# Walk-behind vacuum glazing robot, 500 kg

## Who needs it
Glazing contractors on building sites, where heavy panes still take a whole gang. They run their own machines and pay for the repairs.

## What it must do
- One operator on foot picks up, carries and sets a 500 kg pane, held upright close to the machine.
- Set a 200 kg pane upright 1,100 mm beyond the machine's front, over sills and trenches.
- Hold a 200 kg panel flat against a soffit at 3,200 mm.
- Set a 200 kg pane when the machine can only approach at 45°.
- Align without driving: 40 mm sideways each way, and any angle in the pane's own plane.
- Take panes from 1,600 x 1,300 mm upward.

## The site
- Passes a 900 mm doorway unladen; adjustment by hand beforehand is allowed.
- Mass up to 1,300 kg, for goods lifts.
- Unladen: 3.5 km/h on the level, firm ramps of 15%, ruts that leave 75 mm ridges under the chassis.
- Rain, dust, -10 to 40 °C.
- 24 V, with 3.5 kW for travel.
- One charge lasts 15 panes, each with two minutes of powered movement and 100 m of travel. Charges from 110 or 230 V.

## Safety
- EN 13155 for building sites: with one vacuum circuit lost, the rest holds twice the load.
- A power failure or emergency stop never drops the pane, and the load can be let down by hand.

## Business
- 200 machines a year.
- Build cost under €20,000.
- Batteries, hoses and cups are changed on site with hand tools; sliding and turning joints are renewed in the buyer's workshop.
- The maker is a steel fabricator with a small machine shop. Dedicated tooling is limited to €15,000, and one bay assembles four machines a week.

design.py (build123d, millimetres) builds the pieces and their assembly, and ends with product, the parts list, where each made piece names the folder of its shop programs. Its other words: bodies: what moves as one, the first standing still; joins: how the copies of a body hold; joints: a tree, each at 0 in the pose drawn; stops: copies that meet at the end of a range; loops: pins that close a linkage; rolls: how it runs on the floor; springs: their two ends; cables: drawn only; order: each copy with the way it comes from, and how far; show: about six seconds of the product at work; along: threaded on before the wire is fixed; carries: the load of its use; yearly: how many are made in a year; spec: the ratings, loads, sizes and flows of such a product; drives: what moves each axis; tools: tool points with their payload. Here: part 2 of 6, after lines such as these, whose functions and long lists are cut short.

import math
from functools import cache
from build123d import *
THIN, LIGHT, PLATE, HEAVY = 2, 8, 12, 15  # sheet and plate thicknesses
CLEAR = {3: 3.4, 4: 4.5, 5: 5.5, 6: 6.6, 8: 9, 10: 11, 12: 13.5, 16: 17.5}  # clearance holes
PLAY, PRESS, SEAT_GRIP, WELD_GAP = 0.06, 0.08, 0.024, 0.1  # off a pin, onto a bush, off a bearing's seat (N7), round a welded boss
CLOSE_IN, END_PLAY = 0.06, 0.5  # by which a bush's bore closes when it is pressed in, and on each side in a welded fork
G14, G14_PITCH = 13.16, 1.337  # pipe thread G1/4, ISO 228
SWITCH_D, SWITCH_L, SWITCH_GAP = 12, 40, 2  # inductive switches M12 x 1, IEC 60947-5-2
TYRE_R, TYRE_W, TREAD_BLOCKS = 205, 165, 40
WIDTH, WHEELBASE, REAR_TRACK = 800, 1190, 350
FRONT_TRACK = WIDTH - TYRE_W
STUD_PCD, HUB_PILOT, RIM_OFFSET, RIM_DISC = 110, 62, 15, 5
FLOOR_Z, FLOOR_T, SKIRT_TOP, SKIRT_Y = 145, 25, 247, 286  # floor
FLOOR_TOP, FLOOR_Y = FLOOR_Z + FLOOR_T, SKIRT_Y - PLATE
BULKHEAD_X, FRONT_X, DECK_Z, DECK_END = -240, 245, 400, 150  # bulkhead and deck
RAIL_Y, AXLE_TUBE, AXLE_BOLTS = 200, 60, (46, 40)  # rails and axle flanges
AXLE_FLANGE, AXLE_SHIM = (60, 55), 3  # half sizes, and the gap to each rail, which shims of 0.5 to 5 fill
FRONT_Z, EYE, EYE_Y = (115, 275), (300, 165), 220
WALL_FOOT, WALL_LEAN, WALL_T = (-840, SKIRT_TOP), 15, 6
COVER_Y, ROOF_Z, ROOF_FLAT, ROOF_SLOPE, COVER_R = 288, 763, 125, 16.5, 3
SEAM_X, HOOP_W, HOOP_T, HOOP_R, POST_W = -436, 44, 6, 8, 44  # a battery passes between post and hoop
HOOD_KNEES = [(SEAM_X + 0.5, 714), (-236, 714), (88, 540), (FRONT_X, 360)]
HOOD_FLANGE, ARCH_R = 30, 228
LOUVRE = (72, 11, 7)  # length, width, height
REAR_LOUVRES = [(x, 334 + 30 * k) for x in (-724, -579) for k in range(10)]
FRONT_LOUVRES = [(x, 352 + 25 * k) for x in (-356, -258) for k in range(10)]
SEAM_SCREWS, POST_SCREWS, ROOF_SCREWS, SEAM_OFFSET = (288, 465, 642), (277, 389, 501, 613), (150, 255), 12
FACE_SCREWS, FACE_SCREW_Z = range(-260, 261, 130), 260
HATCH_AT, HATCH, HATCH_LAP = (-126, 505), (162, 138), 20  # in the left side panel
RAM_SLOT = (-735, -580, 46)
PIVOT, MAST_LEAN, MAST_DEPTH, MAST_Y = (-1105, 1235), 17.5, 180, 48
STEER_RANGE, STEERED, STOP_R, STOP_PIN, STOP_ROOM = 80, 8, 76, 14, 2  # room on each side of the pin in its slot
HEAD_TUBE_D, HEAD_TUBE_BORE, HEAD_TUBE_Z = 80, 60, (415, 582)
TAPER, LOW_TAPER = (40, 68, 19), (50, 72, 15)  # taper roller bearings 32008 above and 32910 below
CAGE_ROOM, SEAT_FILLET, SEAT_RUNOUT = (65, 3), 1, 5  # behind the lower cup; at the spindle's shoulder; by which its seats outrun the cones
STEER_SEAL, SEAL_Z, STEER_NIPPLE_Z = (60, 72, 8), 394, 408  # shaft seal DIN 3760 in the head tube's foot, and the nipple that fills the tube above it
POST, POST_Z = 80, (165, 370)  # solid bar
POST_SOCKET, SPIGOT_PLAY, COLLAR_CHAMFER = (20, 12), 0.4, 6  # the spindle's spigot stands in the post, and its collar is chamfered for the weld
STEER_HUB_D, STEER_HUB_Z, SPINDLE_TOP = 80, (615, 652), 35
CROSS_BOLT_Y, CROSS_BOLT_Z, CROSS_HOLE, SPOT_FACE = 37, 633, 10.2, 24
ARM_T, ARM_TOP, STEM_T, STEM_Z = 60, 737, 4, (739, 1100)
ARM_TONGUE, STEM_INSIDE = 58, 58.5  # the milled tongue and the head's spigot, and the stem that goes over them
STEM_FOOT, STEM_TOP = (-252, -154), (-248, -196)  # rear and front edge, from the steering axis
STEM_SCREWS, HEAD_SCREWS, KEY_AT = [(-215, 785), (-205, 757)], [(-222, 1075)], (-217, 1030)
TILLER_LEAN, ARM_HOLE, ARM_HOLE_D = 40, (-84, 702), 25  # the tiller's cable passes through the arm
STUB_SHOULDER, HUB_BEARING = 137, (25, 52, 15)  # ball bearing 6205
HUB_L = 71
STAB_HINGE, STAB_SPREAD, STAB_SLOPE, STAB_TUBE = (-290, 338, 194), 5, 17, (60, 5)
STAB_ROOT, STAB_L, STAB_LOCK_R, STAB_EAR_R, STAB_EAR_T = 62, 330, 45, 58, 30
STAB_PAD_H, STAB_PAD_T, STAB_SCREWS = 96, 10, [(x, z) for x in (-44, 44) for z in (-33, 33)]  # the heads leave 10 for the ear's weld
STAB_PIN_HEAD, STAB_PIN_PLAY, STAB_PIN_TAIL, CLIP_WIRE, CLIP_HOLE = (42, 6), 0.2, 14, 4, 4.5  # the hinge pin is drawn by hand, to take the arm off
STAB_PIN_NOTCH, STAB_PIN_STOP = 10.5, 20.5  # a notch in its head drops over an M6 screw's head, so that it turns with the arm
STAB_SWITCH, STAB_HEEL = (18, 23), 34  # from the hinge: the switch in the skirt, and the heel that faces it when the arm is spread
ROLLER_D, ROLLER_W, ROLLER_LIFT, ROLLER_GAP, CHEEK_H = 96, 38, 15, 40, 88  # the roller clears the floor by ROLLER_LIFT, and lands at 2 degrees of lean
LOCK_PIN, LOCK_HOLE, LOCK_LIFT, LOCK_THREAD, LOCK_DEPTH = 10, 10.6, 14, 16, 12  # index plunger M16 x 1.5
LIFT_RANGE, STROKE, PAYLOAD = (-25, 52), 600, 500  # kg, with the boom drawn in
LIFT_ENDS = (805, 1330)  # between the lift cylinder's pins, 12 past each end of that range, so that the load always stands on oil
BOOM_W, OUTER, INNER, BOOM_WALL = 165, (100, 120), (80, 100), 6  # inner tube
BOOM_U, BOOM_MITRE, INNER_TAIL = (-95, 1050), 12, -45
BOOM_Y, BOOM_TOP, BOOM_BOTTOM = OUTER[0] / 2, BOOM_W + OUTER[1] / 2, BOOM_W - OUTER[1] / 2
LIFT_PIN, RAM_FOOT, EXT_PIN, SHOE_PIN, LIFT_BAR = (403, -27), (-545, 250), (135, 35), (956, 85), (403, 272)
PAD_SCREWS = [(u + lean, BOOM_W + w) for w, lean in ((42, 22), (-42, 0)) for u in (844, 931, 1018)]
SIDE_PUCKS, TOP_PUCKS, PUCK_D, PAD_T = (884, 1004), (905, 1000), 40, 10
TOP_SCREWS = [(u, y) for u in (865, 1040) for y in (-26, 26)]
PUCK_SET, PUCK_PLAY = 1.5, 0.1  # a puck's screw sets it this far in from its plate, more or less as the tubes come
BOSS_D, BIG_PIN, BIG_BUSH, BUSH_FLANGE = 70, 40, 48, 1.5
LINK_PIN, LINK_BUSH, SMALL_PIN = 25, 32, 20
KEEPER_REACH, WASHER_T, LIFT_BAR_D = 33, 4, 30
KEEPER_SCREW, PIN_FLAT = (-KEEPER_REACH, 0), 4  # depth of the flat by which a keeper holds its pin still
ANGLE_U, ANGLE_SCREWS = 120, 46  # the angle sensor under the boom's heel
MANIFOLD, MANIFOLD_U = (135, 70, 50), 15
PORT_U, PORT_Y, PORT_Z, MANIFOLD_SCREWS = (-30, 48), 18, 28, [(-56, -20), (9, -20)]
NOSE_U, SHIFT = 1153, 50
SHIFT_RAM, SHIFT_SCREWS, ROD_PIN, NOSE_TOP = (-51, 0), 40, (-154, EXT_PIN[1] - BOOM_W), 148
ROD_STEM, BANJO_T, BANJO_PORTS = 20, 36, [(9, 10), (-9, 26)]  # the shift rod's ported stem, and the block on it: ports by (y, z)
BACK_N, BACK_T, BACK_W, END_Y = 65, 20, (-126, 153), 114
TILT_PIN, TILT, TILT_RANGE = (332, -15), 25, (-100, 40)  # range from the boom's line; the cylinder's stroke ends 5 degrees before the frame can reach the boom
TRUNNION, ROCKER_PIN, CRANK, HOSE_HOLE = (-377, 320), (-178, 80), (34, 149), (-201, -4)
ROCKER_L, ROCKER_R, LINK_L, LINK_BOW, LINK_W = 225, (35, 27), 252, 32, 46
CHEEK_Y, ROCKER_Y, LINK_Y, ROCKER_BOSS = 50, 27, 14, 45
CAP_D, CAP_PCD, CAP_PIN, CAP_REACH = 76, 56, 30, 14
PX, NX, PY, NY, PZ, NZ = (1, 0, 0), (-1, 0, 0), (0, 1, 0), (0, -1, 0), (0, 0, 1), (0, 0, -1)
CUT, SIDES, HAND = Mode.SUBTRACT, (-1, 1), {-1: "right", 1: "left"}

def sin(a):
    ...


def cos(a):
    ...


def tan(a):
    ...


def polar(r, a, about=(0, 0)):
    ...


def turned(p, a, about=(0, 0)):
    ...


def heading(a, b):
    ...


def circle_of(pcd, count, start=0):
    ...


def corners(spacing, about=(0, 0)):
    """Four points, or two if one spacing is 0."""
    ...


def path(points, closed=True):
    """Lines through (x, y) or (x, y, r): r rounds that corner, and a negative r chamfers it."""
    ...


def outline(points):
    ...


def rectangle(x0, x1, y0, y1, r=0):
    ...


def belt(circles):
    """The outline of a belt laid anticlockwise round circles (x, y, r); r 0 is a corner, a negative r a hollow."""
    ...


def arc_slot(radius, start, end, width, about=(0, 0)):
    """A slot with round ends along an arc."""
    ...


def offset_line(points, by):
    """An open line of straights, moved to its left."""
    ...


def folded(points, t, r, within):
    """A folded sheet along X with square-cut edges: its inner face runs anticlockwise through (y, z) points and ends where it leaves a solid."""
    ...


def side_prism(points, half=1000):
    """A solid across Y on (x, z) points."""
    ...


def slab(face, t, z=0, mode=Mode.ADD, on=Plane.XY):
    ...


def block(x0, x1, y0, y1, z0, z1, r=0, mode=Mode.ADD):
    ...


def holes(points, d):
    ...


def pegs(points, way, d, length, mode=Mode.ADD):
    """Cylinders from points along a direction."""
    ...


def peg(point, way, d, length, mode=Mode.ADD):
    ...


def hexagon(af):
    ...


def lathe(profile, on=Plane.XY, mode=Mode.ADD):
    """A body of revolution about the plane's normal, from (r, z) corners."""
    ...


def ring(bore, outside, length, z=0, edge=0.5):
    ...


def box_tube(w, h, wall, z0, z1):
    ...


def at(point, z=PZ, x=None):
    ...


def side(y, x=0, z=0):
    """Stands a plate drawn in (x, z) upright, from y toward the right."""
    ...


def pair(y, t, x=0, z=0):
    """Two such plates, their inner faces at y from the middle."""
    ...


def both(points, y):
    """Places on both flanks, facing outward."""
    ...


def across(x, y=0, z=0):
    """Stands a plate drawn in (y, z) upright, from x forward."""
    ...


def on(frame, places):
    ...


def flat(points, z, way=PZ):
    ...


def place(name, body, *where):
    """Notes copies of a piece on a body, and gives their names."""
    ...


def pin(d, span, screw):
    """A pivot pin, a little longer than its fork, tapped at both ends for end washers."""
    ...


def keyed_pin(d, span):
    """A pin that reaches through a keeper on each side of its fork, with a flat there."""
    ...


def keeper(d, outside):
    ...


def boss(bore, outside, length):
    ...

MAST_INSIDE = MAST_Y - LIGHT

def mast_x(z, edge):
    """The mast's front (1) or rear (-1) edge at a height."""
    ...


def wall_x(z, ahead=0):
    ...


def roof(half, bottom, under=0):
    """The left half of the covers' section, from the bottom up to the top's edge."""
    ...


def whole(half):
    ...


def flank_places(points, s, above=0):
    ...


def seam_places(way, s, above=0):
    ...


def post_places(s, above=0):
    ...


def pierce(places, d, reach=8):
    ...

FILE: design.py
SHACKLES = [Pos(EYE[0], s * EYE_Y, EYE[1] - 0.95) for s in SIDES]
for s, frame in zip(SIDES, SHACKLES):
    place("Shackle", f"{HAND[s]} shackle", frame)
    place("Shackle pin", f"{HAND[s]} shackle", frame * at((0, s * 25, 0), (0, s, 0), PX))


# ---------------------------------------------------------------- covers
HOOD_Y = COVER_Y + THIN
HOOD_WAYS = [heading(a, b) for a, b in zip(HOOD_KNEES, HOOD_KNEES[1:])]
HOOD_SCREWS = [(0, 60), (0, 155), (1, 190), (2, 25), (2, 195)]  # segment, and how far along it
HOOD_SCREW_AT = [turned((along, -16), HOOD_WAYS[k], HOOD_KNEES[k]) for k, along in HOOD_SCREWS]
HATCH_SCREWS = corners([v - HATCH_LAP for v in HATCH], HATCH_AT)


def louvres(points):
    """Louvres in the left flank, open downward."""
    length, width, height = LOUVRE
    def wedge(y):
        base = [Vector(i * length / 2, y, j * width / 2) for i, j in ((-1, -1), (1, -1), (1, 1), (-1, 1))]
        lip = [Vector(i * (length / 2 - height), y + height, -width / 2) for i in SIDES]
        faces = [base, [base[0], base[1], lip[1], lip[0]], [base[1], base[2], lip[1]], [base[2], base[3], lip[0], lip[1]], [base[3], base[0], lip[0]]]
        return Solid(Shell([Face(Wire.make_polygon(f)) for f in faces])).fix()
    for shape, mode in ((wedge(COVER_Y + THIN), Mode.ADD), (wedge(COVER_Y), CUT)):
        add([Pos(x, 0, z) * shape for x, z in points], mode=mode)


def rear_cover(s, formed=True):
    zone = side_prism([(wall_x(SKIRT_TOP), SKIRT_TOP - 1), (SEAM_X - 0.5, SKIRT_TOP - 1), (SEAM_X - 0.5, 800), (wall_x(801), 800)])
    with BuildPart() as piece:
        add(folded(roof(COVER_Y, SKIRT_TOP - 1) + [(0.5, ROOF_Z)], THIN, COVER_R, zone))
        block(-1100, round(mast_x(ROOF_Z, 1)) + 4, -1, MAST_Y + 3, ROOF_Z - 1, ROOF_Z + 3, mode=CUT)
        block(RAM_SLOT[0], RAM_SLOT[1], -1, RAM_SLOT[2], ROOF_Z - 1, ROOF_Z + 3, mode=CUT)
        pierce(post_places(1) + seam_places(-1, 1), 7)
        if formed:
            louvres(REAR_LOUVRES)
        if s < 0:
            mirror(about=Plane.XZ, mode=Mode.REPLACE)
    return piece.part


@cache
def make_right_rear_cover():
    return rear_cover(-1)


@cache
def make_left_rear_cover():
    return rear_cover(1)


def hatch_outline(inset, r=0):
    return rectangle(*(middle + s * (size / 2 - inset) for middle, size in zip(HATCH_AT, HATCH) for s in SIDES), r)


def side_panel(s, formed=True):
    top = offset_line(HOOD_KNEES, -6)[0]
    front = (FRONT_X - 1, top[3][1] + (top[3][0] - FRONT_X + 1) * tan(-HOOD_WAYS[2]))
    with BuildPart() as piece:
        slab(outline([(SEAM_X + 0.5, SKIRT_TOP - 1), (front[0], SKIRT_TOP - 1), front, top[2], top[1], top[0]]), THIN, -HOOD_Y, on=Plane.XZ)
        peg((0, COVER_Y, TYRE_R), PY, 2 * ARCH_R, THIN, CUT)
        pierce(seam_places(1, 1)[:len(SEAM_SCREWS)], 7)
        pierce(flank_places(HOOD_SCREW_AT, 1), 3.2)
        if formed:
            louvres(FRONT_LOUVRES)
        if s < 0:
            mirror(about=Plane.XZ, mode=Mode.REPLACE)
        else:
            slab(hatch_outline(HATCH_LAP), THIN, -HOOD_Y, CUT, Plane.XZ)  # the opening behind the hatch
            pierce(flank_places(HATCH_SCREWS, 1), 3.2)
    return piece.part


@cache
def make_right_side_panel():
    return side_panel(-1)


@cache
def make_left_side_panel():
    return side_panel(1)


@cache
def make_hatch():
    with BuildPart() as piece:
        slab(hatch_outline(0, 5), THIN)
        holes(HATCH_SCREWS, 4.8)
    return piece.part


def hood_frame(k):
    return Pos(HOOD_KNEES[k][0], 0, HOOD_KNEES[k][1]) * Rot(0, -HOOD_WAYS[k], 0)


def hood_segment(k):
    """One folded length of the hood, along X from its rear knee, mitred to its neighbours."""
    length, ways = math.dist(*HOOD_KNEES[k:k + 2]), [0, *HOOD_WAYS]
    rear = tan((ways[k] - ways[k + 1]) / 2)
    front = tan((ways[k + 1] - ways[k + 2]) / 2) if k < 2 else tan(ways[k + 1])
    zone = side_prism([(-rear * z, z) for z in (80, -80)] + [(length + front * z, z) for z in (-80, 80)])
    section = [(y, z - HOOD_KNEES[0][1]) for y, z in whole(roof(HOOD_Y, HOOD_KNEES[0][1] - HOOD_FLANGE))]
    with BuildPart() as piece:
        add(folded(section, THIN, COVER_R, zone))
        pierce([at((along, s * HOOD_Y, -16), PY) for n, along in HOOD_SCREWS if n == k for s in SIDES], 4.5)
        if k == 0:
            pierce([hood_frame(0).inverse() * p for s in SIDES for p in seam_places(1, s)[len(SEAM_SCREWS):]], 7)
    return piece.part


@cache
def make_hood_top():
    return hood_segment(0)


@cache
def make_hood_slope():
    return hood_segment(1)


@cache
def make_hood_nose():
    return hood_segment(2)


@cache
def make_hood_face():
    edge = [(y, HOOD_KNEES[3][1] + (z - HOOD_KNEES[0][1]) / cos(HOOD_WAYS[2]), 8) for y, z in roof(HOOD_Y, 0)[1:]]
    with BuildPart() as piece:
        slab(outline([(HOOD_Y, SKIRT_TOP - 1), *edge, *((-y, z, r) for y, z, r in edge[::-1]), (-HOOD_Y, SKIRT_TOP - 1)]), THIN)
        holes([(y, FACE_SCREW_Z) for y in FACE_SCREWS], 7)
    return piece.part


for name in ("Right rear cover", "Left rear cover", "Right side panel", "Left side panel"):
    place(name, "chassis", Pos())
for k, name in enumerate(("Hood top", "Hood slope", "Hood nose")):
    place(name, "chassis", hood_frame(k))
place("Hood face", "chassis", across(FRONT_X))
place("Cover screw", "chassis", *(p for s in SIDES for p in post_places(s, THIN) + seam_places(-1, s, THIN) + seam_places(1, s, THIN)),
      *(across(FRONT_X + THIN, y, FACE_SCREW_Z) for y in FACE_SCREWS))
place("Hood screw", "chassis", *both(HOOD_SCREW_AT, HOOD_Y + THIN))
place("Hatch", "chassis", side(HOOD_Y + THIN))
place("Hatch screw", "chassis", *flank_places(HATCH_SCREWS, 1, 2 * THIN))


# ---------------------------------------------------------------- wheels and transaxle
@cache
def make_tyre():
    h = TYRE_W / 2
    grooves = [p for z in (-36, -12, 12, 36) for p in ((TYRE_R, z - 2), (TYRE_R - 5, z - 2), (TYRE_R - 5, z + 2), (TYRE_R, z + 2))]
    with BuildPart() as piece:
        lathe([(101.5, -66), (119, -66), (124, -76, 8), (155, -h - 1, 80), (TYRE_R, -h + 6, 30), *grooves, (TYRE_R, h - 6, 30), (155, h + 1, 80), (124, 76, 8), (119, 66), (101.5, 66)])
        notch = side_prism([(TYRE_R - 4.5, 14), (TYRE_R + 5, 14), (TYRE_R + 5, h + 2), (TYRE_R - 24, h + 2), (TYRE_R - 20, h - 9), (TYRE_R - 6, h - 26)], 3.5)
        add([Rot(0, 0, 360 * (k + flip / 2) / TREAD_BLOCKS) * Rot(180 * flip, 0, 0) * notch for k in range(TREAD_BLOCKS) for flip in (0, 1)], mode=CUT)
    return piece.part


VALVE = Rot(0, 0, 45) * at((91, 0, 36.8), (-0.6, 0, 0.8))


@cache
def make_rim():
    face = RIM_OFFSET + RIM_DISC
    with BuildPart() as piece:
        lathe([(118.5, -66), (101.5, -66), (101.5, -40), (88, -30), (88, 30), (101.5, 40), (101.5, 66), (118.5, 66), (118.5, 73, 2), (113, 73, 2), (110, 69.5), (98, 69.5, 3),
               (98, 42), (84.5, 32, 4), (84.5, 14), (78, 14, 4), (70, face, 4), (HUB_PILOT / 2 + 0.1, face), (HUB_PILOT / 2 + 0.1, RIM_OFFSET), (68, RIM_OFFSET), (76, 9),
               (84.5, 9), (84.5, -32), (98, -42), (98, -69.5), (110, -69.5), (113, -73), (118.5, -73)])
        holes(circle_of(STUD_PCD, 4), CLEAR[12])
        pierce([VALVE], 11, 4)
    return piece.part


@cache
def make_tyre_valve():
    with BuildPart() as piece:
        lathe([(0, -3), (5.5, -3), (5.5, 4), (4, 12), (4, 22, 1), (0, 22)])
    return piece.part


MOTOR_AT = (-120, 95)  # from the axle
FLANGE_Y, FLANGE = RAIL_Y + HEAVY + AXLE_SHIM, [s * v for v in AXLE_FLANGE for s in SIDES]


@cache
def make_transaxle():
    """Axle tubes, flanges, gear case, motor and brake"""
    with BuildPart() as piece:
        peg((0, -300, 0), PY, AXLE_TUBE, 600)
        slab(belt([(0, 0, 82), (*MOTOR_AT, 70)]), 80, 55, on=Plane.XZ)
        lathe([(0, -170), (38, -170), (72, -135), (72, -55), (38, -15), (0, -15)], Plane((0, 0, 0), z_dir=PY))
        lathe([(0, -55), (84, -55, -4), (84, -35), *(p for y in range(-30, 130, 20) for p in ((76, y - 5), (76, y + 5), (84, y + 5), (84, y + 15))), (84, 150, -6), (58, 150), (58, 192, -5), (0, 192)],
              Plane((MOTOR_AT[0], 0, MOTOR_AT[1]), z_dir=PY))
        block(MOTOR_AT[0] + 70, MOTOR_AT[0] + 115, 60, 140, MOTOR_AT[1] - 10, MOTOR_AT[1] + 45, 6)  # terminal box
        for s in SIDES:
            slab(rectangle(*FLANGE, 12), PLATE, -s * (FLANGE_Y + PLATE / 2) - PLATE / 2, on=Plane.XZ)
            pegs([(x, s * FLANGE_Y, z) for x, z in corners([2 * v for v in AXLE_BOLTS])], (0, s, 0), CLEAR[12], PLATE, CUT)
            peg((0, s * 300, 0), (0, -s, 0), 40.1, 45, CUT)
    return piece.part


@cache
def make_axle_shim():
    """It is pushed up over the axle tube, once the transaxle is in place"""
    slot = AXLE_TUBE / 2 + 1
    with BuildPart() as piece:
        slab(rectangle(*FLANGE, 12), AXLE_SHIM)
        slab(outline([(-slot, -slot, slot), (slot, -slot, slot), (slot, AXLE_TUBE), (-slot, AXLE_TUBE)]), AXLE_SHIM, mode=CUT)
        holes(corners([2 * v for v in AXLE_BOLTS]), CLEAR[12])
    return piece.part


@cache
def make_drive_hub():
    with BuildPart() as piece:
        lathe([(0, -62), (20, -62), (20, -17), (32, -17), (32, 3), (67, 3, -1), (67, RIM_OFFSET, -1), (HUB_PILOT / 2, RIM_OFFSET), (HUB_PILOT / 2, 36, -1), (25, 36), (25, 30), (0, 30)])
        slab(hexagon(30), 12, 30)
        peg((0, 0, 42), PZ, 18, 6)
        holes(circle_of(STUD_PCD, 4), 12)
    return piece.part


def wheel(body, centre):
    place("Tyre", body, centre)
    place("Rim", body, centre)
    place("Tyre valve", body, centre * VALVE)
    place("Wheel bolt", body, *on(centre, flat(circle_of(STUD_PCD, 4), RIM_OFFSET + RIM_DISC)))


STEER = Pos(-WHEELBASE, 0, 0) * Rot(0, 0, STEERED)
FRONT_WHEELS, REAR_WHEELS = ([frame * p * Rot(0, 0, -135) for p in both([(0, TYRE_R)], track / 2)] for frame, track in ((Pos(), FRONT_TRACK), (STEER, REAR_TRACK)))
place("Transaxle", "chassis", Pos(0, 0, TYRE_R))
place("Axle shim", "chassis", *pair(RAIL_Y + HEAVY, AXLE_SHIM, 0, TYRE_R))
place("Axle screw", "chassis", *both(corners([2 * v for v in AXLE_BOLTS], (0, TYRE_R)), FLANGE_Y + PLATE))
for s, centre in zip(SIDES, FRONT_WHEELS):
    place("Drive hub", f"front {HAND[s]} wheel", centre)
    wheel(f"front {HAND[s]} wheel", centre)

# ---------------------------------------------------------------- steering and tiller
HUB_IN = STUB_SHOULDER - REAR_TRACK / 2  # the hub's inner end, from the wheel's middle
LOCK_NUT_Z = HEAD_TUBE_Z[1] + 8
STUB_THREAD, STUB_END = STUB_SHOULDER + HUB_L - 2, STUB_SHOULDER + HUB_L + 31


@cache
def make_axle_post():
    top, r, depth = POST_Z[1] - TYRE_R, POST_SOCKET[0] / 2, POST_SOCKET[1]
    with BuildPart() as piece:
        block(-POST / 2, POST / 2, -POST / 2, POST / 2, POST_Z[0] - TYRE_R, top)
        peg((0, -POST, 0), PY, 25, 2 * POST, CUT)
        lathe([(0, top), (0, top - depth - r / tan(59)), (r, top - depth), (r, top)], mode=CUT)
    return piece.part


@cache
def make_stub_axle():
    """Along z from the steering axis."""
    seat = HUB_BEARING[0] / 2
    with BuildPart() as piece:
        lathe([(0, 15), (12.3, 15, -1), (12.3, POST / 2), (22, POST / 2), (22, 100), (16, STUB_SHOULDER - 8), (16, STUB_SHOULDER), (seat, STUB_SHOULDER), (seat, STUB_THREAD, -0.8),
               (10, STUB_THREAD), (10, STUB_END, -1.6), (0, STUB_END)])
    return piece.part


@cache
def make_rear_hub():
    seat, w, end = (HUB_BEARING[1] - SEAT_GRIP) / 2, HUB_BEARING[2], HUB_IN + HUB_L
    with BuildPart() as piece:
        lathe([(seat, HUB_IN, -0.8), (35, HUB_IN, -1), (35, 3), (67, 3, -1), (67, RIM_OFFSET, -1), (HUB_PILOT / 2, RIM_OFFSET), (HUB_PILOT / 2, end, -1), (seat, end, -0.8),
               (seat, end - w), (23, end - w), (23, HUB_IN + w), (seat, HUB_IN + w)])
        holes(circle_of(STUD_PCD, 4), 12)
    return piece.part


@cache
def make_hub_spacer():
    with BuildPart() as piece:
        ring(HUB_BEARING[0] + 0.3, 31, HUB_L - 2 * HUB_BEARING[2], edge=0.3)
    return piece.part


@cache
def make_steering_spindle():
    r, collar, top = TAPER[0] / 2, STEER_SEAL[0] / 2, SPINDLE_TOP / 2 - PLAY / 2
    seat, spigot, foot = LOW_TAPER[0] / 2, (POST_SOCKET[0] - SPIGOT_PLAY) / 2, POST_Z[1] - POST_SOCKET[1] + 2
    low, high = HEAD_TUBE_Z
    with BuildPart() as piece:
        lathe([(0, foot), (spigot, foot, -1), (spigot, POST_Z[1]), (collar, POST_Z[1], -COLLAR_CHAMFER), (collar, low, -1.5), (seat, low, SEAT_FILLET), (seat, low + LOW_TAPER[2] + SEAT_RUNOUT),
               (r, high - TAPER[2] - SEAT_RUNOUT), (r, LOCK_NUT_Z + 12, -1), (top, LOCK_NUT_Z + 12), (top, STEER_HUB_Z[1] - 1, -1), (0, STEER_HUB_Z[1] - 1)])
        peg((0, -40, CROSS_BOLT_Z), PY, CROSS_HOLE, 80, CUT)
    return piece.part


@cache
def make_bearing_cone():
    with BuildPart() as piece:
        lathe([(TAPER[0] / 2, 0, -0.5), (27.5, 0), (30.5, 4.5), (27, TAPER[2]), (TAPER[0] / 2, TAPER[2], -0.5)])
    return piece.part


@cache
def make_bearing_cup():
    with BuildPart() as piece:
        lathe([(30.55, 4.5), (TAPER[1] / 2, 4.5, -0.5), (TAPER[1] / 2, TAPER[2], -0.5), (27.05, TAPER[2])])
    return piece.part


@cache
def make_lower_bearing_cone():
    with BuildPart() as piece:
        lathe([(LOW_TAPER[0] / 2, 0, -1.2), (31, 0), (34.05, 3), (31.3, LOW_TAPER[2]), (LOW_TAPER[0] / 2, LOW_TAPER[2], -0.5)])
    return piece.part


@cache
def make_lower_bearing_cup():
    with BuildPart() as piece:
        lathe([(34.1, 3), (LOW_TAPER[1] / 2, 3, -0.5), (LOW_TAPER[1] / 2, LOW_TAPER[2], -0.5), (31.35, LOW_TAPER[2])])
    return piece.part


@cache
def make_steering_seal():
    """Its main lip keeps the grease in, and its dust lip the dirt out"""
    lip, r, width = STEER_SEAL[0] / 2, STEER_SEAL[1] / 2, STEER_SEAL[2]
    with BuildPart() as piece:
        lathe([(lip, 0), (r, 0, -0.3), (r, width, -0.8), (r - 2, width), (r - 2, 2), (lip + 3, 2), (lip + 3, width - 1), (lip + 1, width - 1), (lip, width - 2.5), (lip + 1.2, 2)])
    return piece.part


@cache
def make_dust_cap():
    with BuildPart() as piece:
        lathe([(20.2, 0), (27, 0), (27, 0.6), (HEAD_TUBE_D / 2, 0.6), (HEAD_TUBE_D / 2, 8, -2), (20.2, 8)])
    return piece.part


@cache
def make_lock_nut():
    """KMK8, M40 x 1.5, with a locking insert."""
    with BuildPart() as piece:
        ring(TAPER[0], 58, 11, edge=1)
        with PolarLocations(29, 4):
            Box(5, 6, 24, mode=CUT)
    return piece.part


@cache
def make_steering_hub():
    height = STEER_HUB_Z[1] - STEER_HUB_Z[0]
    with BuildPart() as piece:
        ring(SPINDLE_TOP, STEER_HUB_D, height, edge=0.8)
        peg((0, -50, CROSS_BOLT_Z - STEER_HUB_Z[0]), PY, CROSS_HOLE, 100, CUT)
        for s in SIDES:
            peg((0, s * CROSS_BOLT_Y, CROSS_BOLT_Z - STEER_HUB_Z[0]), (0, s, 0), SPOT_FACE, 10, CUT)
    return piece.part


@cache
def make_stop_plate():
    half = STEER_RANGE - math.degrees((STOP_ROOM - 0.1) / STOP_R)  # to the middle of the slot's round ends
    with BuildPart() as piece:
        slab(outline([(45, -45, 20), (45, 45, 20), (12, 97, 12), (-56, 97, 68), (-97, 40, 68), (-97, -40, 68), (-56, -97, 68), (12, -97, 12)]), LIGHT)
        slab(arc_slot(STOP_R, 180 - half, 180 + half, STOP_PIN + 2 * STOP_ROOM), LIGHT, mode=CUT)
        holes([(0, 0)], SPINDLE_TOP + 2)
    return piece.part


@cache
def make_tiller_arm():
    low = STEER_HUB_Z[1]
    with BuildPart() as piece:
        slab(outline([(44, low, 3), (44, 712, 3), (-46, 712, 5), (-61, ARM_TOP, 5), (-172, ARM_TOP, 5), (-182, 805, 12), (-238, 805, 12), (-238, ARM_TOP, 5), (-255, ARM_TOP, 3),
                       (-255, 688, 3), (-112, 688, 5), (-108, low, 3)]), ARM_T)
        for z in (0, (ARM_T + ARM_TONGUE) / 2):
            block(STEM_FOOT[0], STEM_FOOT[1], ARM_TOP, STEM_Z[1], z, z + (ARM_T - ARM_TONGUE) / 2, mode=CUT)
        holes(STEM_SCREWS, 8)
        holes([ARM_HOLE], ARM_HOLE_D)
    return piece.part


STEM_EDGES = [[(STEM_FOOT[k], STEM_Z[0]), (STEM_TOP[k], STEM_Z[1])] for k in (0, 1)]
STEM_WEB_L = 360


@cache
def make_stem_side():
    with BuildPart() as piece:
        slab(outline([(*STEM_EDGES[0][0], 14), (*STEM_EDGES[1][0], 4), (*STEM_EDGES[1][1], 4), (*STEM_EDGES[0][1], 4)]), STEM_T)
        holes(STEM_SCREWS + HEAD_SCREWS, CLEAR[8])
        holes([KEY_AT], 19.5)
    return piece.part


@cache
def make_stem_web():
    with BuildPart() as piece:
        block(-STEM_INSIDE / 2, STEM_INSIDE / 2, 0, STEM_WEB_L, 0, STEM_T)
        holes([(0, 92)], 16)  # cable
    return piece.part


TILLER_HEAD = STEER * Pos(sum(STEM_TOP) / 2, 0, STEM_Z[1])
GRIP = Rot(0, -TILLER_LEAN, 0)  # z along the head, x toward its front


@cache
def make_tiller_head():
    with BuildPart() as piece:
        for plane, x, length, width in ((Plane.XY, 0, 52, 66), (Plane(GRIP).offset(45), -2, 50, 70), (Plane(GRIP).offset(120), -8, 66, 100), (Plane(GRIP).offset(212), -12, 66, 84)):
            with BuildSketch(plane):
                with Locations((x, 0)):
                    RectangleRounded(length, width, 14)
        loft(ruled=True)
        block(-17, 17, -ARM_TONGUE / 2, ARM_TONGUE / 2, -42, 0, 3)  # spigot in the stem
        pegs([(x - sum(STEM_TOP) / 2, -ARM_T, z - STEM_Z[1]) for x, z in HEAD_SCREWS], PY, 8, 2 * ARM_T, CUT)
        loop = Plane(GRIP * Pos(-18, 0, 0) * across(0))
        for s in SIDES:
            rail = Wire([loop * e for e in path([(s * 20, 62), (s * 165, 105, 38), (s * 165, 178, 38), (s * 20, 178)], closed=False)])
            sweep(Face(Wire.make_circle(14, Plane(rail @ 0, z_dir=rail % 0))), rail)
    return piece.part


@cache
def make_throttle():
    with BuildPart() as piece:
        slab(belt([(0, 0, 27), (24, -26, 9), (24, 26, 9)]), 18)
        holes([(0, 0)], 28)
    return piece.part


@cache
def make_belly_button():
    with BuildPart() as piece:
        slab(outline([(-44, 0), (18, 0), (16, 30, 14), (-42, 26, 14)]), 70, -35, on=Plane.XZ)
    return piece.part


def panel_part(thread, head, depth):
    """A device for a round panel hole: its head's (r, z) profile, and a threaded barrel below z = 0."""
    with BuildPart() as piece:
        lathe([(0, -depth), (thread / 2, -depth, -1), (thread / 2, 0), *head])
    return piece.part


@cache
def make_key_switch():
    with BuildPart() as piece:
        add(panel_part(19, [(14, 0), (14, 5, -2), (0, 5)], 26))
        slab(rectangle(-11, 11, 4, 30, 8), 3, -1.5, on=Plane.XZ)
    return piece.part


place("Axle post", "steering", STEER * Pos(0, 0, TYRE_R))
place("Stub axle", "steering", *on(STEER, both([(0, TYRE_R)], 0)))
place("Steering spindle", "steering", STEER)
LOWER_BEARING, UPPER_BEARING = STEER * Pos(0, 0, HEAD_TUBE_Z[0]), STEER * at((0, 0, HEAD_TUBE_Z[1]), NZ)
place("Bearing cone", "steering", UPPER_BEARING)
place("Bearing cup", "chassis", UPPER_BEARING)
place("Lower bearing cone", "steering", LOWER_BEARING)
place("Lower bearing cup", "chassis", LOWER_BEARING)
place("Steering seal", "chassis", Pos(-WHEELBASE, 0, SEAL_Z))
place("Dust cap", "steering", STEER * Pos(0, 0, HEAD_TUBE_Z[1]))
place("Lock nut", "steering", STEER * Pos(0, 0, LOCK_NUT_Z))
place("Steering hub", "steering", STEER * Pos(0, 0, STEER_HUB_Z[0]))
place("Stop plate", "steering", STEER * Pos(0, 0, STEER_HUB_Z[0] - LIGHT))
place("Cross bolt", "steering", STEER * side(-CROSS_BOLT_Y, 0, CROSS_BOLT_Z))
place("Cross bolt nut", "steering", STEER * at((0, CROSS_BOLT_Y, CROSS_BOLT_Z), PY))
place("Tiller arm", "steering", STEER * side(ARM_T / 2))
place("Stem side", "steering", *on(STEER, pair(STEM_INSIDE / 2, STEM_T)))
for (a, b), inset in zip(STEM_EDGES, (1, -1 - STEM_T)):  # both webs stand on the arm, so that the stem can't rock on its screws
    lean = 90 - heading(a, b)
    rise = max(v * sin(lean) for v in (inset, inset + STEM_T))
    place("Stem web", "steering", STEER * Pos(a[0], 0, ARM_TOP + rise) * Rot(0, lean, 0) * across(inset))
place("Stem screw", "steering", *on(STEER, both(STEM_SCREWS + HEAD_SCREWS, STEM_INSIDE / 2 + STEM_T)))
place("Tiller head", "steering", TILLER_HEAD)
place("Throttle", "steering", *on(TILLER_HEAD * GRIP, both([(-18, 178)], 52)))
place("Belly button", "steering", TILLER_HEAD * GRIP * Pos(0, 0, 212))
place("Key switch", "steering", STEER * side(-STEM_INSIDE / 2 - STEM_T, *KEY_AT))
place("Key switch nut", "steering", STEER * at((KEY_AT[0], -STEM_INSIDE / 2, KEY_AT[1]), PY, PZ))
for s, centre in zip(SIDES, REAR_WHEELS):
    races = [centre * Pos(0, 0, HUB_IN), centre * Pos(0, 0, HUB_IN + HUB_L - HUB_BEARING[2])]
    place("Rear hub", f"rear {HAND[s]} wheel", centre)
    place("Hub outer ring", f"rear {HAND[s]} wheel", *races)
    place("Hub inner ring", "steering", *races)
    place("Hub spacer", "steering", centre * Pos(0, 0, HUB_IN + HUB_BEARING[2]))
    place("Hub washer", "steering", centre * Pos(0, 0, HUB_IN + HUB_L))
    place("Hub nut", "steering", centre * Pos(0, 0, HUB_IN + HUB_L + 3))
    wheel(f"rear {HAND[s]} wheel", centre)

# ---------------------------------------------------------------- stabilisers
STAB_HALF, CLIP_Z = STAB_TUBE[0] / 2, -CLIP_HOLE / 2 - END_PLAY  # under the lower lug
LUG_Z, ROLLER_DROP = STAB_EAR_T / 2 + END_PLAY, STAB_HINGE[2] - ROLLER_LIFT - ROLLER_D / 2
STAB_HEIGHT, TUBE_START = LUG_Z + HEAVY, STAB_ROOT + PLATE
STABS = [Pos(STAB_HINGE[0], s * STAB_HINGE[1], STAB_HINGE[2]) * Rot(0, 0, s * (90 - STAB_SPREAD)) for s in SIDES]  # x along the arm
ROLLER_X, STAB_SWITCH_IN = STAB_L + LIGHT + ROLLER_GAP / 2, STAB_HINGE[1] - STAB_HEEL - SWITCH_GAP - FLOOR_Y

@cache
def make_stabiliser_pad():
    with BuildPart() as piece:
        block(-STAB_EAR_R, STAB_EAR_R, -STAB_PAD_H / 2, STAB_PAD_H / 2, 0, STAB_PAD_T, 6)
        holes(STAB_SCREWS, CLEAR[10])
        holes([STAB_SWITCH], SWITCH_D + 2)
    return piece.part


@cache
def make_stabiliser_ear():
    """Its two horns stop the arm's root, spread and folded."""
    foot, places = SKIRT_Y + STAB_PAD_T - STAB_HINGE[1], (90 - STAB_SPREAD, 180)
    spread, folded_ = ([(*turned((STAB_ROOT, y), a), 0) for y in ys] for a, ys in zip(places, ((-30, -18), (18, 30))))
    with BuildPart() as piece:
        slab(belt([(STAB_EAR_R, foot, 0), (STAB_EAR_R, 20, 0), *spread, (0, 0, STAB_EAR_R), *folded_, (-STAB_EAR_R, foot, 0)]), STAB_EAR_T, -STAB_EAR_T / 2)
        holes([(0, 0)], LINK_PIN)
        holes([polar(STAB_LOCK_R, a) for a in places], LOCK_HOLE)
        holes([(STAB_SWITCH[0], foot)], SWITCH_D + 8)  # the weld stops at this notch, under the switch
    return piece.part


def stabiliser_lug(lock):
    heel = [(*turned((STAB_SWITCH[0] + s * (SWITCH_D / 2 + 1), -STAB_HEEL), STAB_SPREAD - 90), 0) for s in SIDES if lock]
    with BuildPart() as piece:
        slab(belt([(0, 0, 28), *heel, (STAB_ROOT, -28, 0), (STAB_ROOT, 28, 0)]), HEAVY)
        holes([(0, 0)], LINK_PIN)
        if lock:
            holes([(STAB_LOCK_R, 0)], LOCK_THREAD)
            holes([(STAB_PIN_STOP, 0)], 6)
    return piece.part


@cache
def make_upper_lug():
    return stabiliser_lug(True)


@cache
def make_lower_lug():
    return stabiliser_lug(False)


@cache
def make_stabiliser_root():
    with BuildPart() as piece:
        block(-STAB_HALF - 3, STAB_HALF + 3, -STAB_HEIGHT - 3, STAB_HEIGHT + 3, 0, PLATE, 4)
    return piece.part


STAB_TUBE_L = (STAB_L - TUBE_START) / cos(STAB_SLOPE)


@cache
def make_stabiliser_arm():
    """Along z, down its slope; x is up, and both ends are cut plumb."""
    plumb = Vector(sin(STAB_SLOPE), 0, cos(STAB_SLOPE))
    with BuildPart() as piece:
        box_tube(STAB_TUBE[0], STAB_TUBE[0], STAB_TUBE[1], -10, STAB_TUBE_L + 10)
        split(bisect_by=Plane((0, 0, 0), z_dir=plumb))
        split(bisect_by=Plane((0, 0, STAB_TUBE_L), z_dir=-plumb))
    return piece.part


@cache
def make_roller_cheek():
    with BuildPart() as piece:
        slab(outline([(-STAB_HALF, -24, 10), (STAB_HALF, -24, 10), (STAB_HALF, CHEEK_H, 2), (-STAB_HALF, CHEEK_H, 2)]), LIGHT)
        holes([(0, 0)], 12.5)
    return piece.part


@cache
def make_roller_bridge():
    with BuildPart() as piece:
        block(-ROLLER_GAP / 2, ROLLER_GAP / 2, -STAB_HALF, STAB_HALF, 0, LIGHT)
    return piece.part


@cache
def make_stabiliser_roller():
    r, h = ROLLER_D / 2, ROLLER_W / 2
    with BuildPart() as piece:
        lathe([(10.1, -h, -0.5), (r, -h, 8), (r, h, 8), (10.1, h, -0.5)])
    return piece.part


@cache
def make_roller_sleeve():
    with BuildPart() as piece:
        ring(12.5, 19.9, ROLLER_GAP, -ROLLER_GAP / 2)
    return piece.part


@cache
def make_stabiliser_pin():
    r, (head, height), end = (LINK_PIN - STAB_PIN_PLAY) / 2, STAB_PIN_HEAD, -STAB_HEIGHT - STAB_PIN_TAIL
    with BuildPart() as piece:
        lathe([(0, end), (r, end, -3), (r, STAB_HEIGHT), (head / 2, STAB_HEIGHT, -1), (head / 2, STAB_HEIGHT + height, -1.5), (0, STAB_HEIGHT + height)])
        peg((STAB_PIN_STOP, 0, STAB_HEIGHT), PZ, STAB_PIN_NOTCH, height, CUT)
        peg((0, -LINK_PIN, CLIP_Z - STAB_HEIGHT), PY, CLIP_HOLE, 2 * LINK_PIN, CUT)
    return piece.part


@cache
def make_stabiliser_clip():
    """Spring cotter DIN 11024, along x through its pin"""
    tip, tail, hug = (-20, 0), (-24, 14), (LINK_PIN - STAB_PIN_PLAY + CLIP_WIRE) / 2
    loop = belt([(*tip, 0), (38, 11, 11), (20, 12, -6), (0, 0, hug), (-16, 13, -5), (*tail, 0)]).edges()
    wire = Wire(loop - loop.sort_by_distance((Vector(tip) + Vector(tail)) / 2)[:1])
    with BuildPart() as piece:
        sweep(Face(Wire.make_circle(CLIP_WIRE / 2, Plane(wire @ 0, z_dir=wire % 0))), wire)
    return piece.part


@cache
def make_inductive_switch():
    """Its face is at z = 0"""
    with BuildPart() as piece:
        lathe([(0, 0), (SWITCH_D / 2, 0, -0.5), (SWITCH_D / 2, SWITCH_L, -1), (0, SWITCH_L)])
    return piece.part


def plunger_body(pin_d, thread, lift):
    """A spring index plunger; z = 0 is the face that it is screwed against."""
    r = thread / 2
    with BuildPart() as piece:
        lathe([(0, -HEAVY), (r, -HEAVY, -1), (r, 0), (r + 2, 0), (r + 2, 30 + lift, -1.5), (0, 30 + lift)])
        slab(hexagon(thread + 6), 9)
        holes([(0, 0)], pin_d + 0.1)
        peg((0, 0, 12), PZ, pin_d + 5, lift + 5, CUT)
    return piece.part


@cache
def make_plunger_body():
    return plunger_body(LOCK_PIN, LOCK_THREAD, LOCK_LIFT)


PLUNGER_REACH = HEAVY + END_PLAY + LOCK_DEPTH


def plunger_pin(reach, d=LOCK_PIN, lift=LOCK_LIFT):
    r, neck = d / 2, 32 + lift
    with BuildPart() as piece:
        lathe([(0, -reach), (r, -reach, -1), (r, 12), (r + 2.4, 12), (r + 2.4, 17), (r, 17), (r, neck), (r + 4, neck), (7, neck + 18), (0, neck + 18)])
        slab(outline([(y, neck + z, *corner) for y, z, *corner in ((-30, 14, 4), (0, 11), (30, 14, 4), (30, 25, 4), (0, 28, 30), (-30, 25, 4))]), 16, -8, on=Plane.YZ)
    return piece.part


@cache
def make_stabiliser_plunger():
    return plunger_pin(PLUNGER_REACH)


for s, frame in zip(SIDES, STABS):
    body, hinge = f"{HAND[s]} stabiliser", Pos(frame.position)
    place("Stabiliser pad", "chassis", side(s * SKIRT_Y + (s > 0) * STAB_PAD_T, STAB_HINGE[0], STAB_HINGE[2]))
    place("Stabiliser ear", "chassis", hinge * at((0, 0, 0), (0, 0, s), PX))
    place("Stabiliser screw", "chassis", *(at((STAB_HINGE[0] + x, s * (SKIRT_Y + STAB_PAD_T), STAB_HINGE[2] + z), (0, s, 0)) for x, z in STAB_SCREWS))
    switch = hinge * at((STAB_SWITCH[0], -s * (STAB_HEEL + SWITCH_GAP), STAB_SWITCH[1]), (0, -s, 0), PX)
    place("Stabiliser switch", "chassis", switch)
    place("Switch nut", "chassis", switch * Pos(0, 0, STAB_SWITCH_IN))
    place("Upper lug", body, frame * at((0, 0, LUG_Z + HEAVY * (s < 0)), (0, 0, s), PX))
    place("Lower lug", body, frame * Pos(0, 0, -STAB_HEIGHT))
    place("Stabiliser root", body, frame * across(STAB_ROOT))
    place("Stabiliser arm", body, frame * Pos(TUBE_START, 0, 0) * Rot(0, STAB_SLOPE, 0) * at((0, 0, 0), PX, PZ))
    place("Roller cheek", body, *(frame * across(x, 0, -ROLLER_DROP) for x in (STAB_L, STAB_L + LIGHT + ROLLER_GAP)))
    place("Roller bridge", body, frame * Pos(ROLLER_X, 0, CHEEK_H - ROLLER_DROP - LIGHT - 2))
    place("Roller sleeve", body, frame * across(ROLLER_X, 0, -ROLLER_DROP))
    place("Stabiliser roller", f"{HAND[s]} roller", frame * across(ROLLER_X, 0, -ROLLER_DROP))
    place("Roller bolt", body, frame * across(STAB_L + 2 * LIGHT + ROLLER_GAP, 0, -ROLLER_DROP))
    place("Roller nut", body, frame * at((STAB_L, 0, -ROLLER_DROP), NX, PY))
    place("Stabiliser pin", body, frame)
    place("Pin stop screw", body, frame * Pos(STAB_PIN_STOP, 0, STAB_HEIGHT))
    place("Stabiliser clip", body, frame * at((0, 0, CLIP_Z - STAB_HEIGHT), (0, 0, s), (0, -s, 0)))
    place("Plunger body", body, frame * Pos(STAB_LOCK_R, 0, STAB_HEIGHT))
    place("Stabiliser plunger", f"{HAND[s]} lock", frame * Pos(STAB_LOCK_R, 0, STAB_HEIGHT))


# ---------------------------------------------------------------- hydraulic cylinders
PISTON = 30


def ram(bore, outside, rod, end, shortest, longest, gland=30):
    """A bought cylinder's sizes along z from its mounting: the piston meets the ends of its room at both ends of the stroke."""
    reach = longest - (end - gland - PISTON)
    return dict(bore=bore, outside=outside, rod=rod, end=end, room=(shortest - reach, end - gland), reach=reach, shortest=shortest, longest=longest)


def ram_barrel(size, start):
    r, (z0, z1) = size["outside"] / 2, size["room"]
    lathe([(0, start), (r, start, -2), (r, size["end"], -2), (size["rod"] / 2 + 0.05, size["end"]), (size["rod"] / 2 + 0.05, z1), (size["bore"] / 2, z1), (size["bore"] / 2, z0), (0, z0)])


def ram_rod(size, short_of=0):
    z = -size["reach"]
    lathe([(0, z), (size["bore"] / 2 - 0.05, z), (size["bore"] / 2 - 0.05, z + PISTON), (size["rod"] / 2, z + PISTON), (size["rod"] / 2, -short_of), (0, -short_of)])


def ram_eye(outside, bore, width):
    peg((0, -width / 2, 0), PY, outside, width)
    peg((0, -width, 0), PY, bore, 2 * width, CUT)


def along(a, b):
    """A frame at a, its z toward b, both given as (x, z); its y points to the right."""
    way = heading(a, b)
    return at((a[0], 0, a[1]), (cos(way), 0, sin(way)), (-sin(way), 0, cos(way)))


def lift_length(angle):
    return math.dist(RAM_FOOT, turned(LIFT_PIN, angle, PIVOT))


def rocker_tip(tilt):
    """Where rocker and link meet at a tilt."""
    crank = turned(CRANK, tilt)
    d = math.dist(ROCKER_PIN, crank)
    return polar(ROCKER_L, heading(ROCKER_PIN, crank) + math.degrees(math.acos((ROCKER_L ** 2 + d ** 2 - LINK_L ** 2) / (2 * ROCKER_L * d))), ROCKER_PIN)


def tilt_length(tilt):
    return math.dist(TRUNNION, rocker_tip(tilt))


EXT_L, SHIFT_TAIL = NOSE_U + ROD_PIN[0] - EXT_PIN[0], -100
LIFT_RAM = ram(60, 70, 35, 740, *LIFT_ENDS)  # bores
EXT_RAM = ram(45, 55, 30, 745, EXT_L, EXT_L + STROKE)
SHIFT_CYL = ram(40, 50, 25, 160, END_Y - SHIFT_TAIL - SHIFT, END_Y - SHIFT_TAIL + SHIFT, 14)
TILT_RAM = ram(60, 70, 28, 40, *(tilt_length(a) for a in TILT_RANGE[::-1]), 64)  # its gland is lengthened by a stop tube
LIFT_VALVE_AT, EXT_VALVE_AT, TILT_VALVE_AT = at((-53, 0, 420), NX, PZ), at((-12, 66, 126), PY, PZ), at((62, 0, -392), PX, PZ)
VALVE_SCREWS = corners((28, 28))
PRESSURE_PORTS = [((45, 0, round(LIFT_RAM["room"][0]) + 8), NX), ((-52, 0, 280), PX)]  # piston side and rod side, for the load limiter
LIFT_SOCKET, STROKE_SOCKET, TILT_SOCKET = (42, 0, 125), (0, -42, 75), (0, -42, -425)  # of the stroke sensors


def valve_pad(where, height):
    """The ported pad on a barrel that takes its counterbalance valve."""
    add(where * Solid.make_box(72, 40, height, Plane((-36, -20, -height))))
    add([where * Solid.make_cylinder(3, 12, Plane((x, y, -12))) for x, y in VALVE_SCREWS], mode=CUT)


@cache
def make_lift_barrel():
    with BuildPart() as piece:
        ram_barrel(LIFT_RAM, 18)
        ram_eye(54, LINK_PIN, 2 * MAST_INSIDE - 1)
        valve_pad(LIFT_VALVE_AT, 21)
        peg((-39.5, 0, PRESSURE_PORTS[1][0][2]), PZ, 10, 406)  # pipe to the rod side, from its sensor
        for port, way in PRESSURE_PORTS:
            peg(port, way, 26, abs(port[0]) - 32)
            peg(port, way, G14, 10, CUT)
        peg(LIFT_SOCKET, NX, 16, 10)
    return piece.part


@cache
def make_lift_rod():
    with BuildPart() as piece:
        ram_rod(LIFT_RAM, 18)
        ram_eye(52, LINK_PIN, OUTER[0] - 1)
    return piece.part


@cache
def make_extension_barrel():
    with BuildPart() as piece:
        ram_barrel(EXT_RAM, 25)
        peg((0, 0, 10), PZ, 30, 16)
        ram_eye(38, SMALL_PIN, OUTER[0] - 1)
        valve_pad(EXT_VALVE_AT, 44)
        peg(STROKE_SOCKET, PY, 16, 17)
        peg((0, 32, 160), PZ, 10, 550)  # pipe to the rod side
    return piece.part


@cache
def make_extension_rod():
    with BuildPart() as piece:
        ram_rod(EXT_RAM, 11)
        slab(hexagon(32), 16, -72)
        ram_eye(38, SMALL_PIN, INNER[0] - 1)
    return piece.part


@cache
def make_shift_barrel():
    flange = -SHIFT_TAIL - INNER[0] / 2 - PLATE
    with BuildPart() as piece:
        ram_barrel(SHIFT_CYL, 0)
        slab(belt([(0, -SHIFT_SCREWS, 12), (0, 0, 30), (0, SHIFT_SCREWS, 12), (0, 0, 30)]) - Face(Wire.make_circle(23)), 10, flange - 10)
        holes(corners((0, 2 * SHIFT_SCREWS)), CLEAR[10])
    return piece.part


BANJO_END = HEAVY + BANJO_T
ROD_THREAD = (BANJO_END - 2, BANJO_END + 23)


@cache
def make_shift_rod():
    """Its stem passes the end plate and the port block, and has an oil way to each side of the piston"""
    reach, (neck, end) = SHIFT_CYL["reach"], ROD_THREAD
    with BuildPart() as piece:
        ram_rod(SHIFT_CYL)
        lathe([(0, 0), (ROD_STEM / 2, 0), (ROD_STEM / 2, neck, -1), (8, neck), (8, end, -1.4), (0, end)])
        for s, (_, z), far in zip(SIDES, BANJO_PORTS, (-reach, PISTON + 1 - reach)):
            peg((0, s * 4, far), PZ, 4, HEAVY + z + 3 - far, CUT)
            peg((0, s * 4, HEAVY + z), (0, s, 0), 3, 10, CUT)
        peg((0, 4, PISTON + 4 - reach), PY, 3, 10, CUT)
    return piece.part


@cache
def make_port_block():
    """Each port opens into a groove round the rod's stem; the three O-rings beside the grooves aren't drawn"""
    with BuildPart() as piece:
        block(-40, 18, -20, 20, 0, BANJO_T, 4)
        holes([(0, 0)], ROD_STEM + PLAY)
        for y, z in BANJO_PORTS:
            peg((0, 0, z - 3), PZ, ROD_STEM + 6, 6, CUT)
            peg((-40, y, z), PX, 5, 38, CUT)
    return piece.part


@cache
def make_tilt_barrel():
    with BuildPart() as piece:
        ram_barrel(TILT_RAM, -450)
        slab(rectangle(-41, 41, END_PLAY - CHEEK_Y, CHEEK_Y - END_PLAY, 10) - Face(Wire.make_circle(33)), 52, -26)
        for s in SIDES:
            peg((0, s * CHEEK_Y, 0), (0, -s, 0), CAP_PIN, CAP_REACH + 1, CUT)
        valve_pad(TILT_VALVE_AT, 31)
        peg(TILT_SOCKET, PY, 16, 10)
        peg((39.5, 0, -358), PZ, 10, 334)  # pipe to the rod side
    return piece.part


@cache
def make_tilt_rod():
    with BuildPart() as piece:
        ram_rod(TILT_RAM, 17)
        ram_eye(46, LINK_PIN, 2 * LINK_Y + 0.01)
        for s in SIDES:
            peg((0, s * (LINK_Y - 0.5), 0), (0, s, 0), 70, 5, CUT)
    return piece.part


@cache
def make_holding_valve():
    """Double counterbalance valve, with its two cartridges."""
    with BuildPart() as piece:
        block(-66, 66, -22, 22, 0, 30, 2)
        for s in SIDES:
            slab(hexagon(22), 14, 66, on=Plane((0, 0, 15), z_dir=(s, 0, 0)))
            peg((s * 80, 0, 15), (s, 0, 0), 14, 24)
        holes(VALVE_SCREWS, CLEAR[6])
    return piece.part


def holding_valve(body, where):
    place("Holding valve", body, where)
    place("Valve screw", body, *on(where, flat(VALVE_SCREWS, 30)))


# ---------------------------------------------------------------- outer boom
BOOM = Pos(PIVOT[0], 0, PIVOT[1])
HEEL_Y = BOOM_Y + PLATE
MANIFOLD_AT = BOOM * Pos(MANIFOLD_U, 0, BOOM_TOP)
SHOE, SHOE_TOP = (80, 45, 60), BOOM_W - INNER[1] / 2 - SHOE_PIN[1]
WINDOW_Y, WINDOW_U, WINDOW_R = SHOE[2] / 2 + 0.3, [SHOE_PIN[0] + s * (SHOE[0] / 2 + 0.2) for s in SIDES], 6
WINDOW_RELIEFS = [(y, -OUTER[1] / 2, u) for u, y in corners((SHOE[0] - 4, SHOE[2] - 4), (SHOE_PIN[0], 0))]  # for the shoe's square corners


@cache
def make_outer_boom():
    """Along z; x is across the machine and y is up."""
    with BuildPart() as piece:
        box_tube(*OUTER, BOOM_WALL, BOOM_U[0], BOOM_U[1] + 30)
        split(bisect_by=Plane((0, 0, BOOM_U[1]), z_dir=(0, sin(BOOM_MITRE), -cos(BOOM_MITRE))))
        pegs([(-OUTER[0], w - BOOM_W, u) for u, w in PAD_SCREWS], PX, 6, 2 * OUTER[0], CUT)
        pegs([(-OUTER[0], 0, u) for u in SIDE_PUCKS], PX, PUCK_D, 2 * OUTER[0], CUT)
        pegs([(0, 0, u) for u in TOP_PUCKS], PY, PUCK_D, OUTER[1], CUT)
        pegs([(y, 0, u) for u, y in TOP_SCREWS], PY, 6, OUTER[1], CUT)
        pegs([(y, 0, MANIFOLD_U + u) for u, y in MANIFOLD_SCREWS], PY, 5, OUTER[1], CUT)
        pegs([(0, 0, u) for u, _ in corners((ANGLE_SCREWS, 0), (ANGLE_U, 0))], NY, 5, OUTER[1], CUT)
        slab(rectangle(-WINDOW_Y, WINDOW_Y, *WINDOW_U, WINDOW_R), OUTER[1], 0, CUT, Plane.XZ)
        pegs(WINDOW_RELIEFS, PY, 2 * WINDOW_R, BOOM_WALL, CUT)
    return piece.part


@cache
def make_boom_cap():
    with BuildPart() as piece:
        block(2 - BOOM_Y, BOOM_Y - 2, 2 - OUTER[1] / 2, OUTER[1] / 2 - 2, 0, WALL_T, 10)
    return piece.part


@cache
def make_heel_plate():
    with BuildPart() as piece:
        slab(outline([(-108, 192, 18), (-108, 70, 60), (-72, -95, 70), (40, -112, 80), (165, 4, 25), (192, 192, 18)]), PLATE)
        holes([(0, 0)], BIG_PIN)
        holes([EXT_PIN], SMALL_PIN)
        holes([KEEPER_SCREW], CLEAR[6])  # behind the ring's thread, for the boring fixture
    return piece.part


@cache
def make_heel_ring():
    with BuildPart() as piece:
        peg((0, 0, 0), PZ, 92, LIGHT)
        holes([(0, 0)], BIG_PIN)
        holes([KEEPER_SCREW], 6)
    return piece.part


@cache
def make_keeper_plate():
    return keeper(BIG_PIN, 54)


@cache
def make_pin_keeper():
    return keeper(LINK_PIN, 42)


@cache
def make_boom_pin():
    return keyed_pin(BIG_PIN, 2 * (HEEL_Y + LIGHT))


@cache
def make_lift_lug():
    """Drawn about the lift cylinder's pin."""
    top, mid = LIFT_BAR[1] - LIFT_PIN[1], BOOM_W - LIFT_PIN[1]
    with BuildPart() as piece:
        slab(belt([(0, 0, 47), (16, mid - 45, 58), (16, mid + 20, 60), (0, top, 45), (-16, mid + 20, 60), (-16, mid - 45, 58)]), PLATE)
        block(-45, 45, mid - 32, mid + 14, 0, PLATE, 22, CUT)  # plug weld
        holes([(0, 0)], LINK_PIN)
        holes([turned(KEEPER_SCREW, -90)], 6)
    return piece.part


@cache
def make_lifting_bar():
    with BuildPart() as piece:
        peg((0, 0, -BOOM_Y), PZ, LIFT_BAR_D, OUTER[0])
    return piece.part


@cache
def make_shoe_lug():
    top = BOOM_BOTTOM - SHOE_PIN[1]
    with BuildPart() as piece:
        slab(belt([(0, 0, 20), (46, top, 0), (-46, top, 0)]), PLATE)
        holes([(0, 0)], SMALL_PIN)
    return piece.part


@cache
def make_boom_shoe():
    """Carries the inner tube; its window lets it rock just enough on its pin to lie flat."""
    length, height, width = SHOE
    with BuildPart() as piece:
        block(-length / 2, length / 2, SHOE_TOP - height, SHOE_TOP, -width / 2, width / 2)
        holes([(0, 0)], SMALL_PIN)
    return piece.part


@cache
def make_shoe_pin():
    return pin(SMALL_PIN, 2 * (WINDOW_Y + PLATE), 8)


@cache
def make_side_pad_plate():
    lean, half = 57 * tan(BOOM_MITRE), 57
    with BuildPart() as piece:
        slab(outline([(836 - lean, -half, 4), (BOOM_U[1] - lean, -half, 4), (BOOM_U[1] + lean, half, 4), (836 + lean, half, 4)]), PAD_T)
        holes([(u, w - BOOM_W) for u, w in PAD_SCREWS], CLEAR[6])
        holes([(u, 0) for u in SIDE_PUCKS], 10)
    return piece.part


@cache
def make_top_pad_plate():
    with BuildPart() as piece:
        block(850, 1055, -40, 40, 0, PAD_T, 4)
        holes(TOP_SCREWS, CLEAR[6])
        holes([(u, 0) for u in TOP_PUCKS], 10)
    return piece.part


PAD_GAP = (OUTER[0] - INNER[0]) / 2 - BOOM_WALL


@cache
def make_wear_puck():
    r, length = PUCK_D / 2 - 0.15, BOOM_WALL + PAD_GAP - PUCK_SET - PUCK_PLAY
    with BuildPart() as piece:
        lathe([(0, 0), (r, 0, -0.5), (r, -length, -1.5), (0, -length)])
    return piece.part


@cache
def make_tray_boss():
    return boss(8, 25, PLATE)


@cache
def make_extension_pin():
    return pin(SMALL_PIN, 2 * HEEL_Y, 8)


@cache
def make_fork_pin():
    return pin(LINK_PIN, 2 * HEEL_Y, 10)


@cache
def make_lift_pin():
    return keyed_pin(LINK_PIN, 2 * HEEL_Y)


@cache
def make_foot_pin():
    return keyed_pin(LINK_PIN, 2 * (MAST_Y + PLATE))
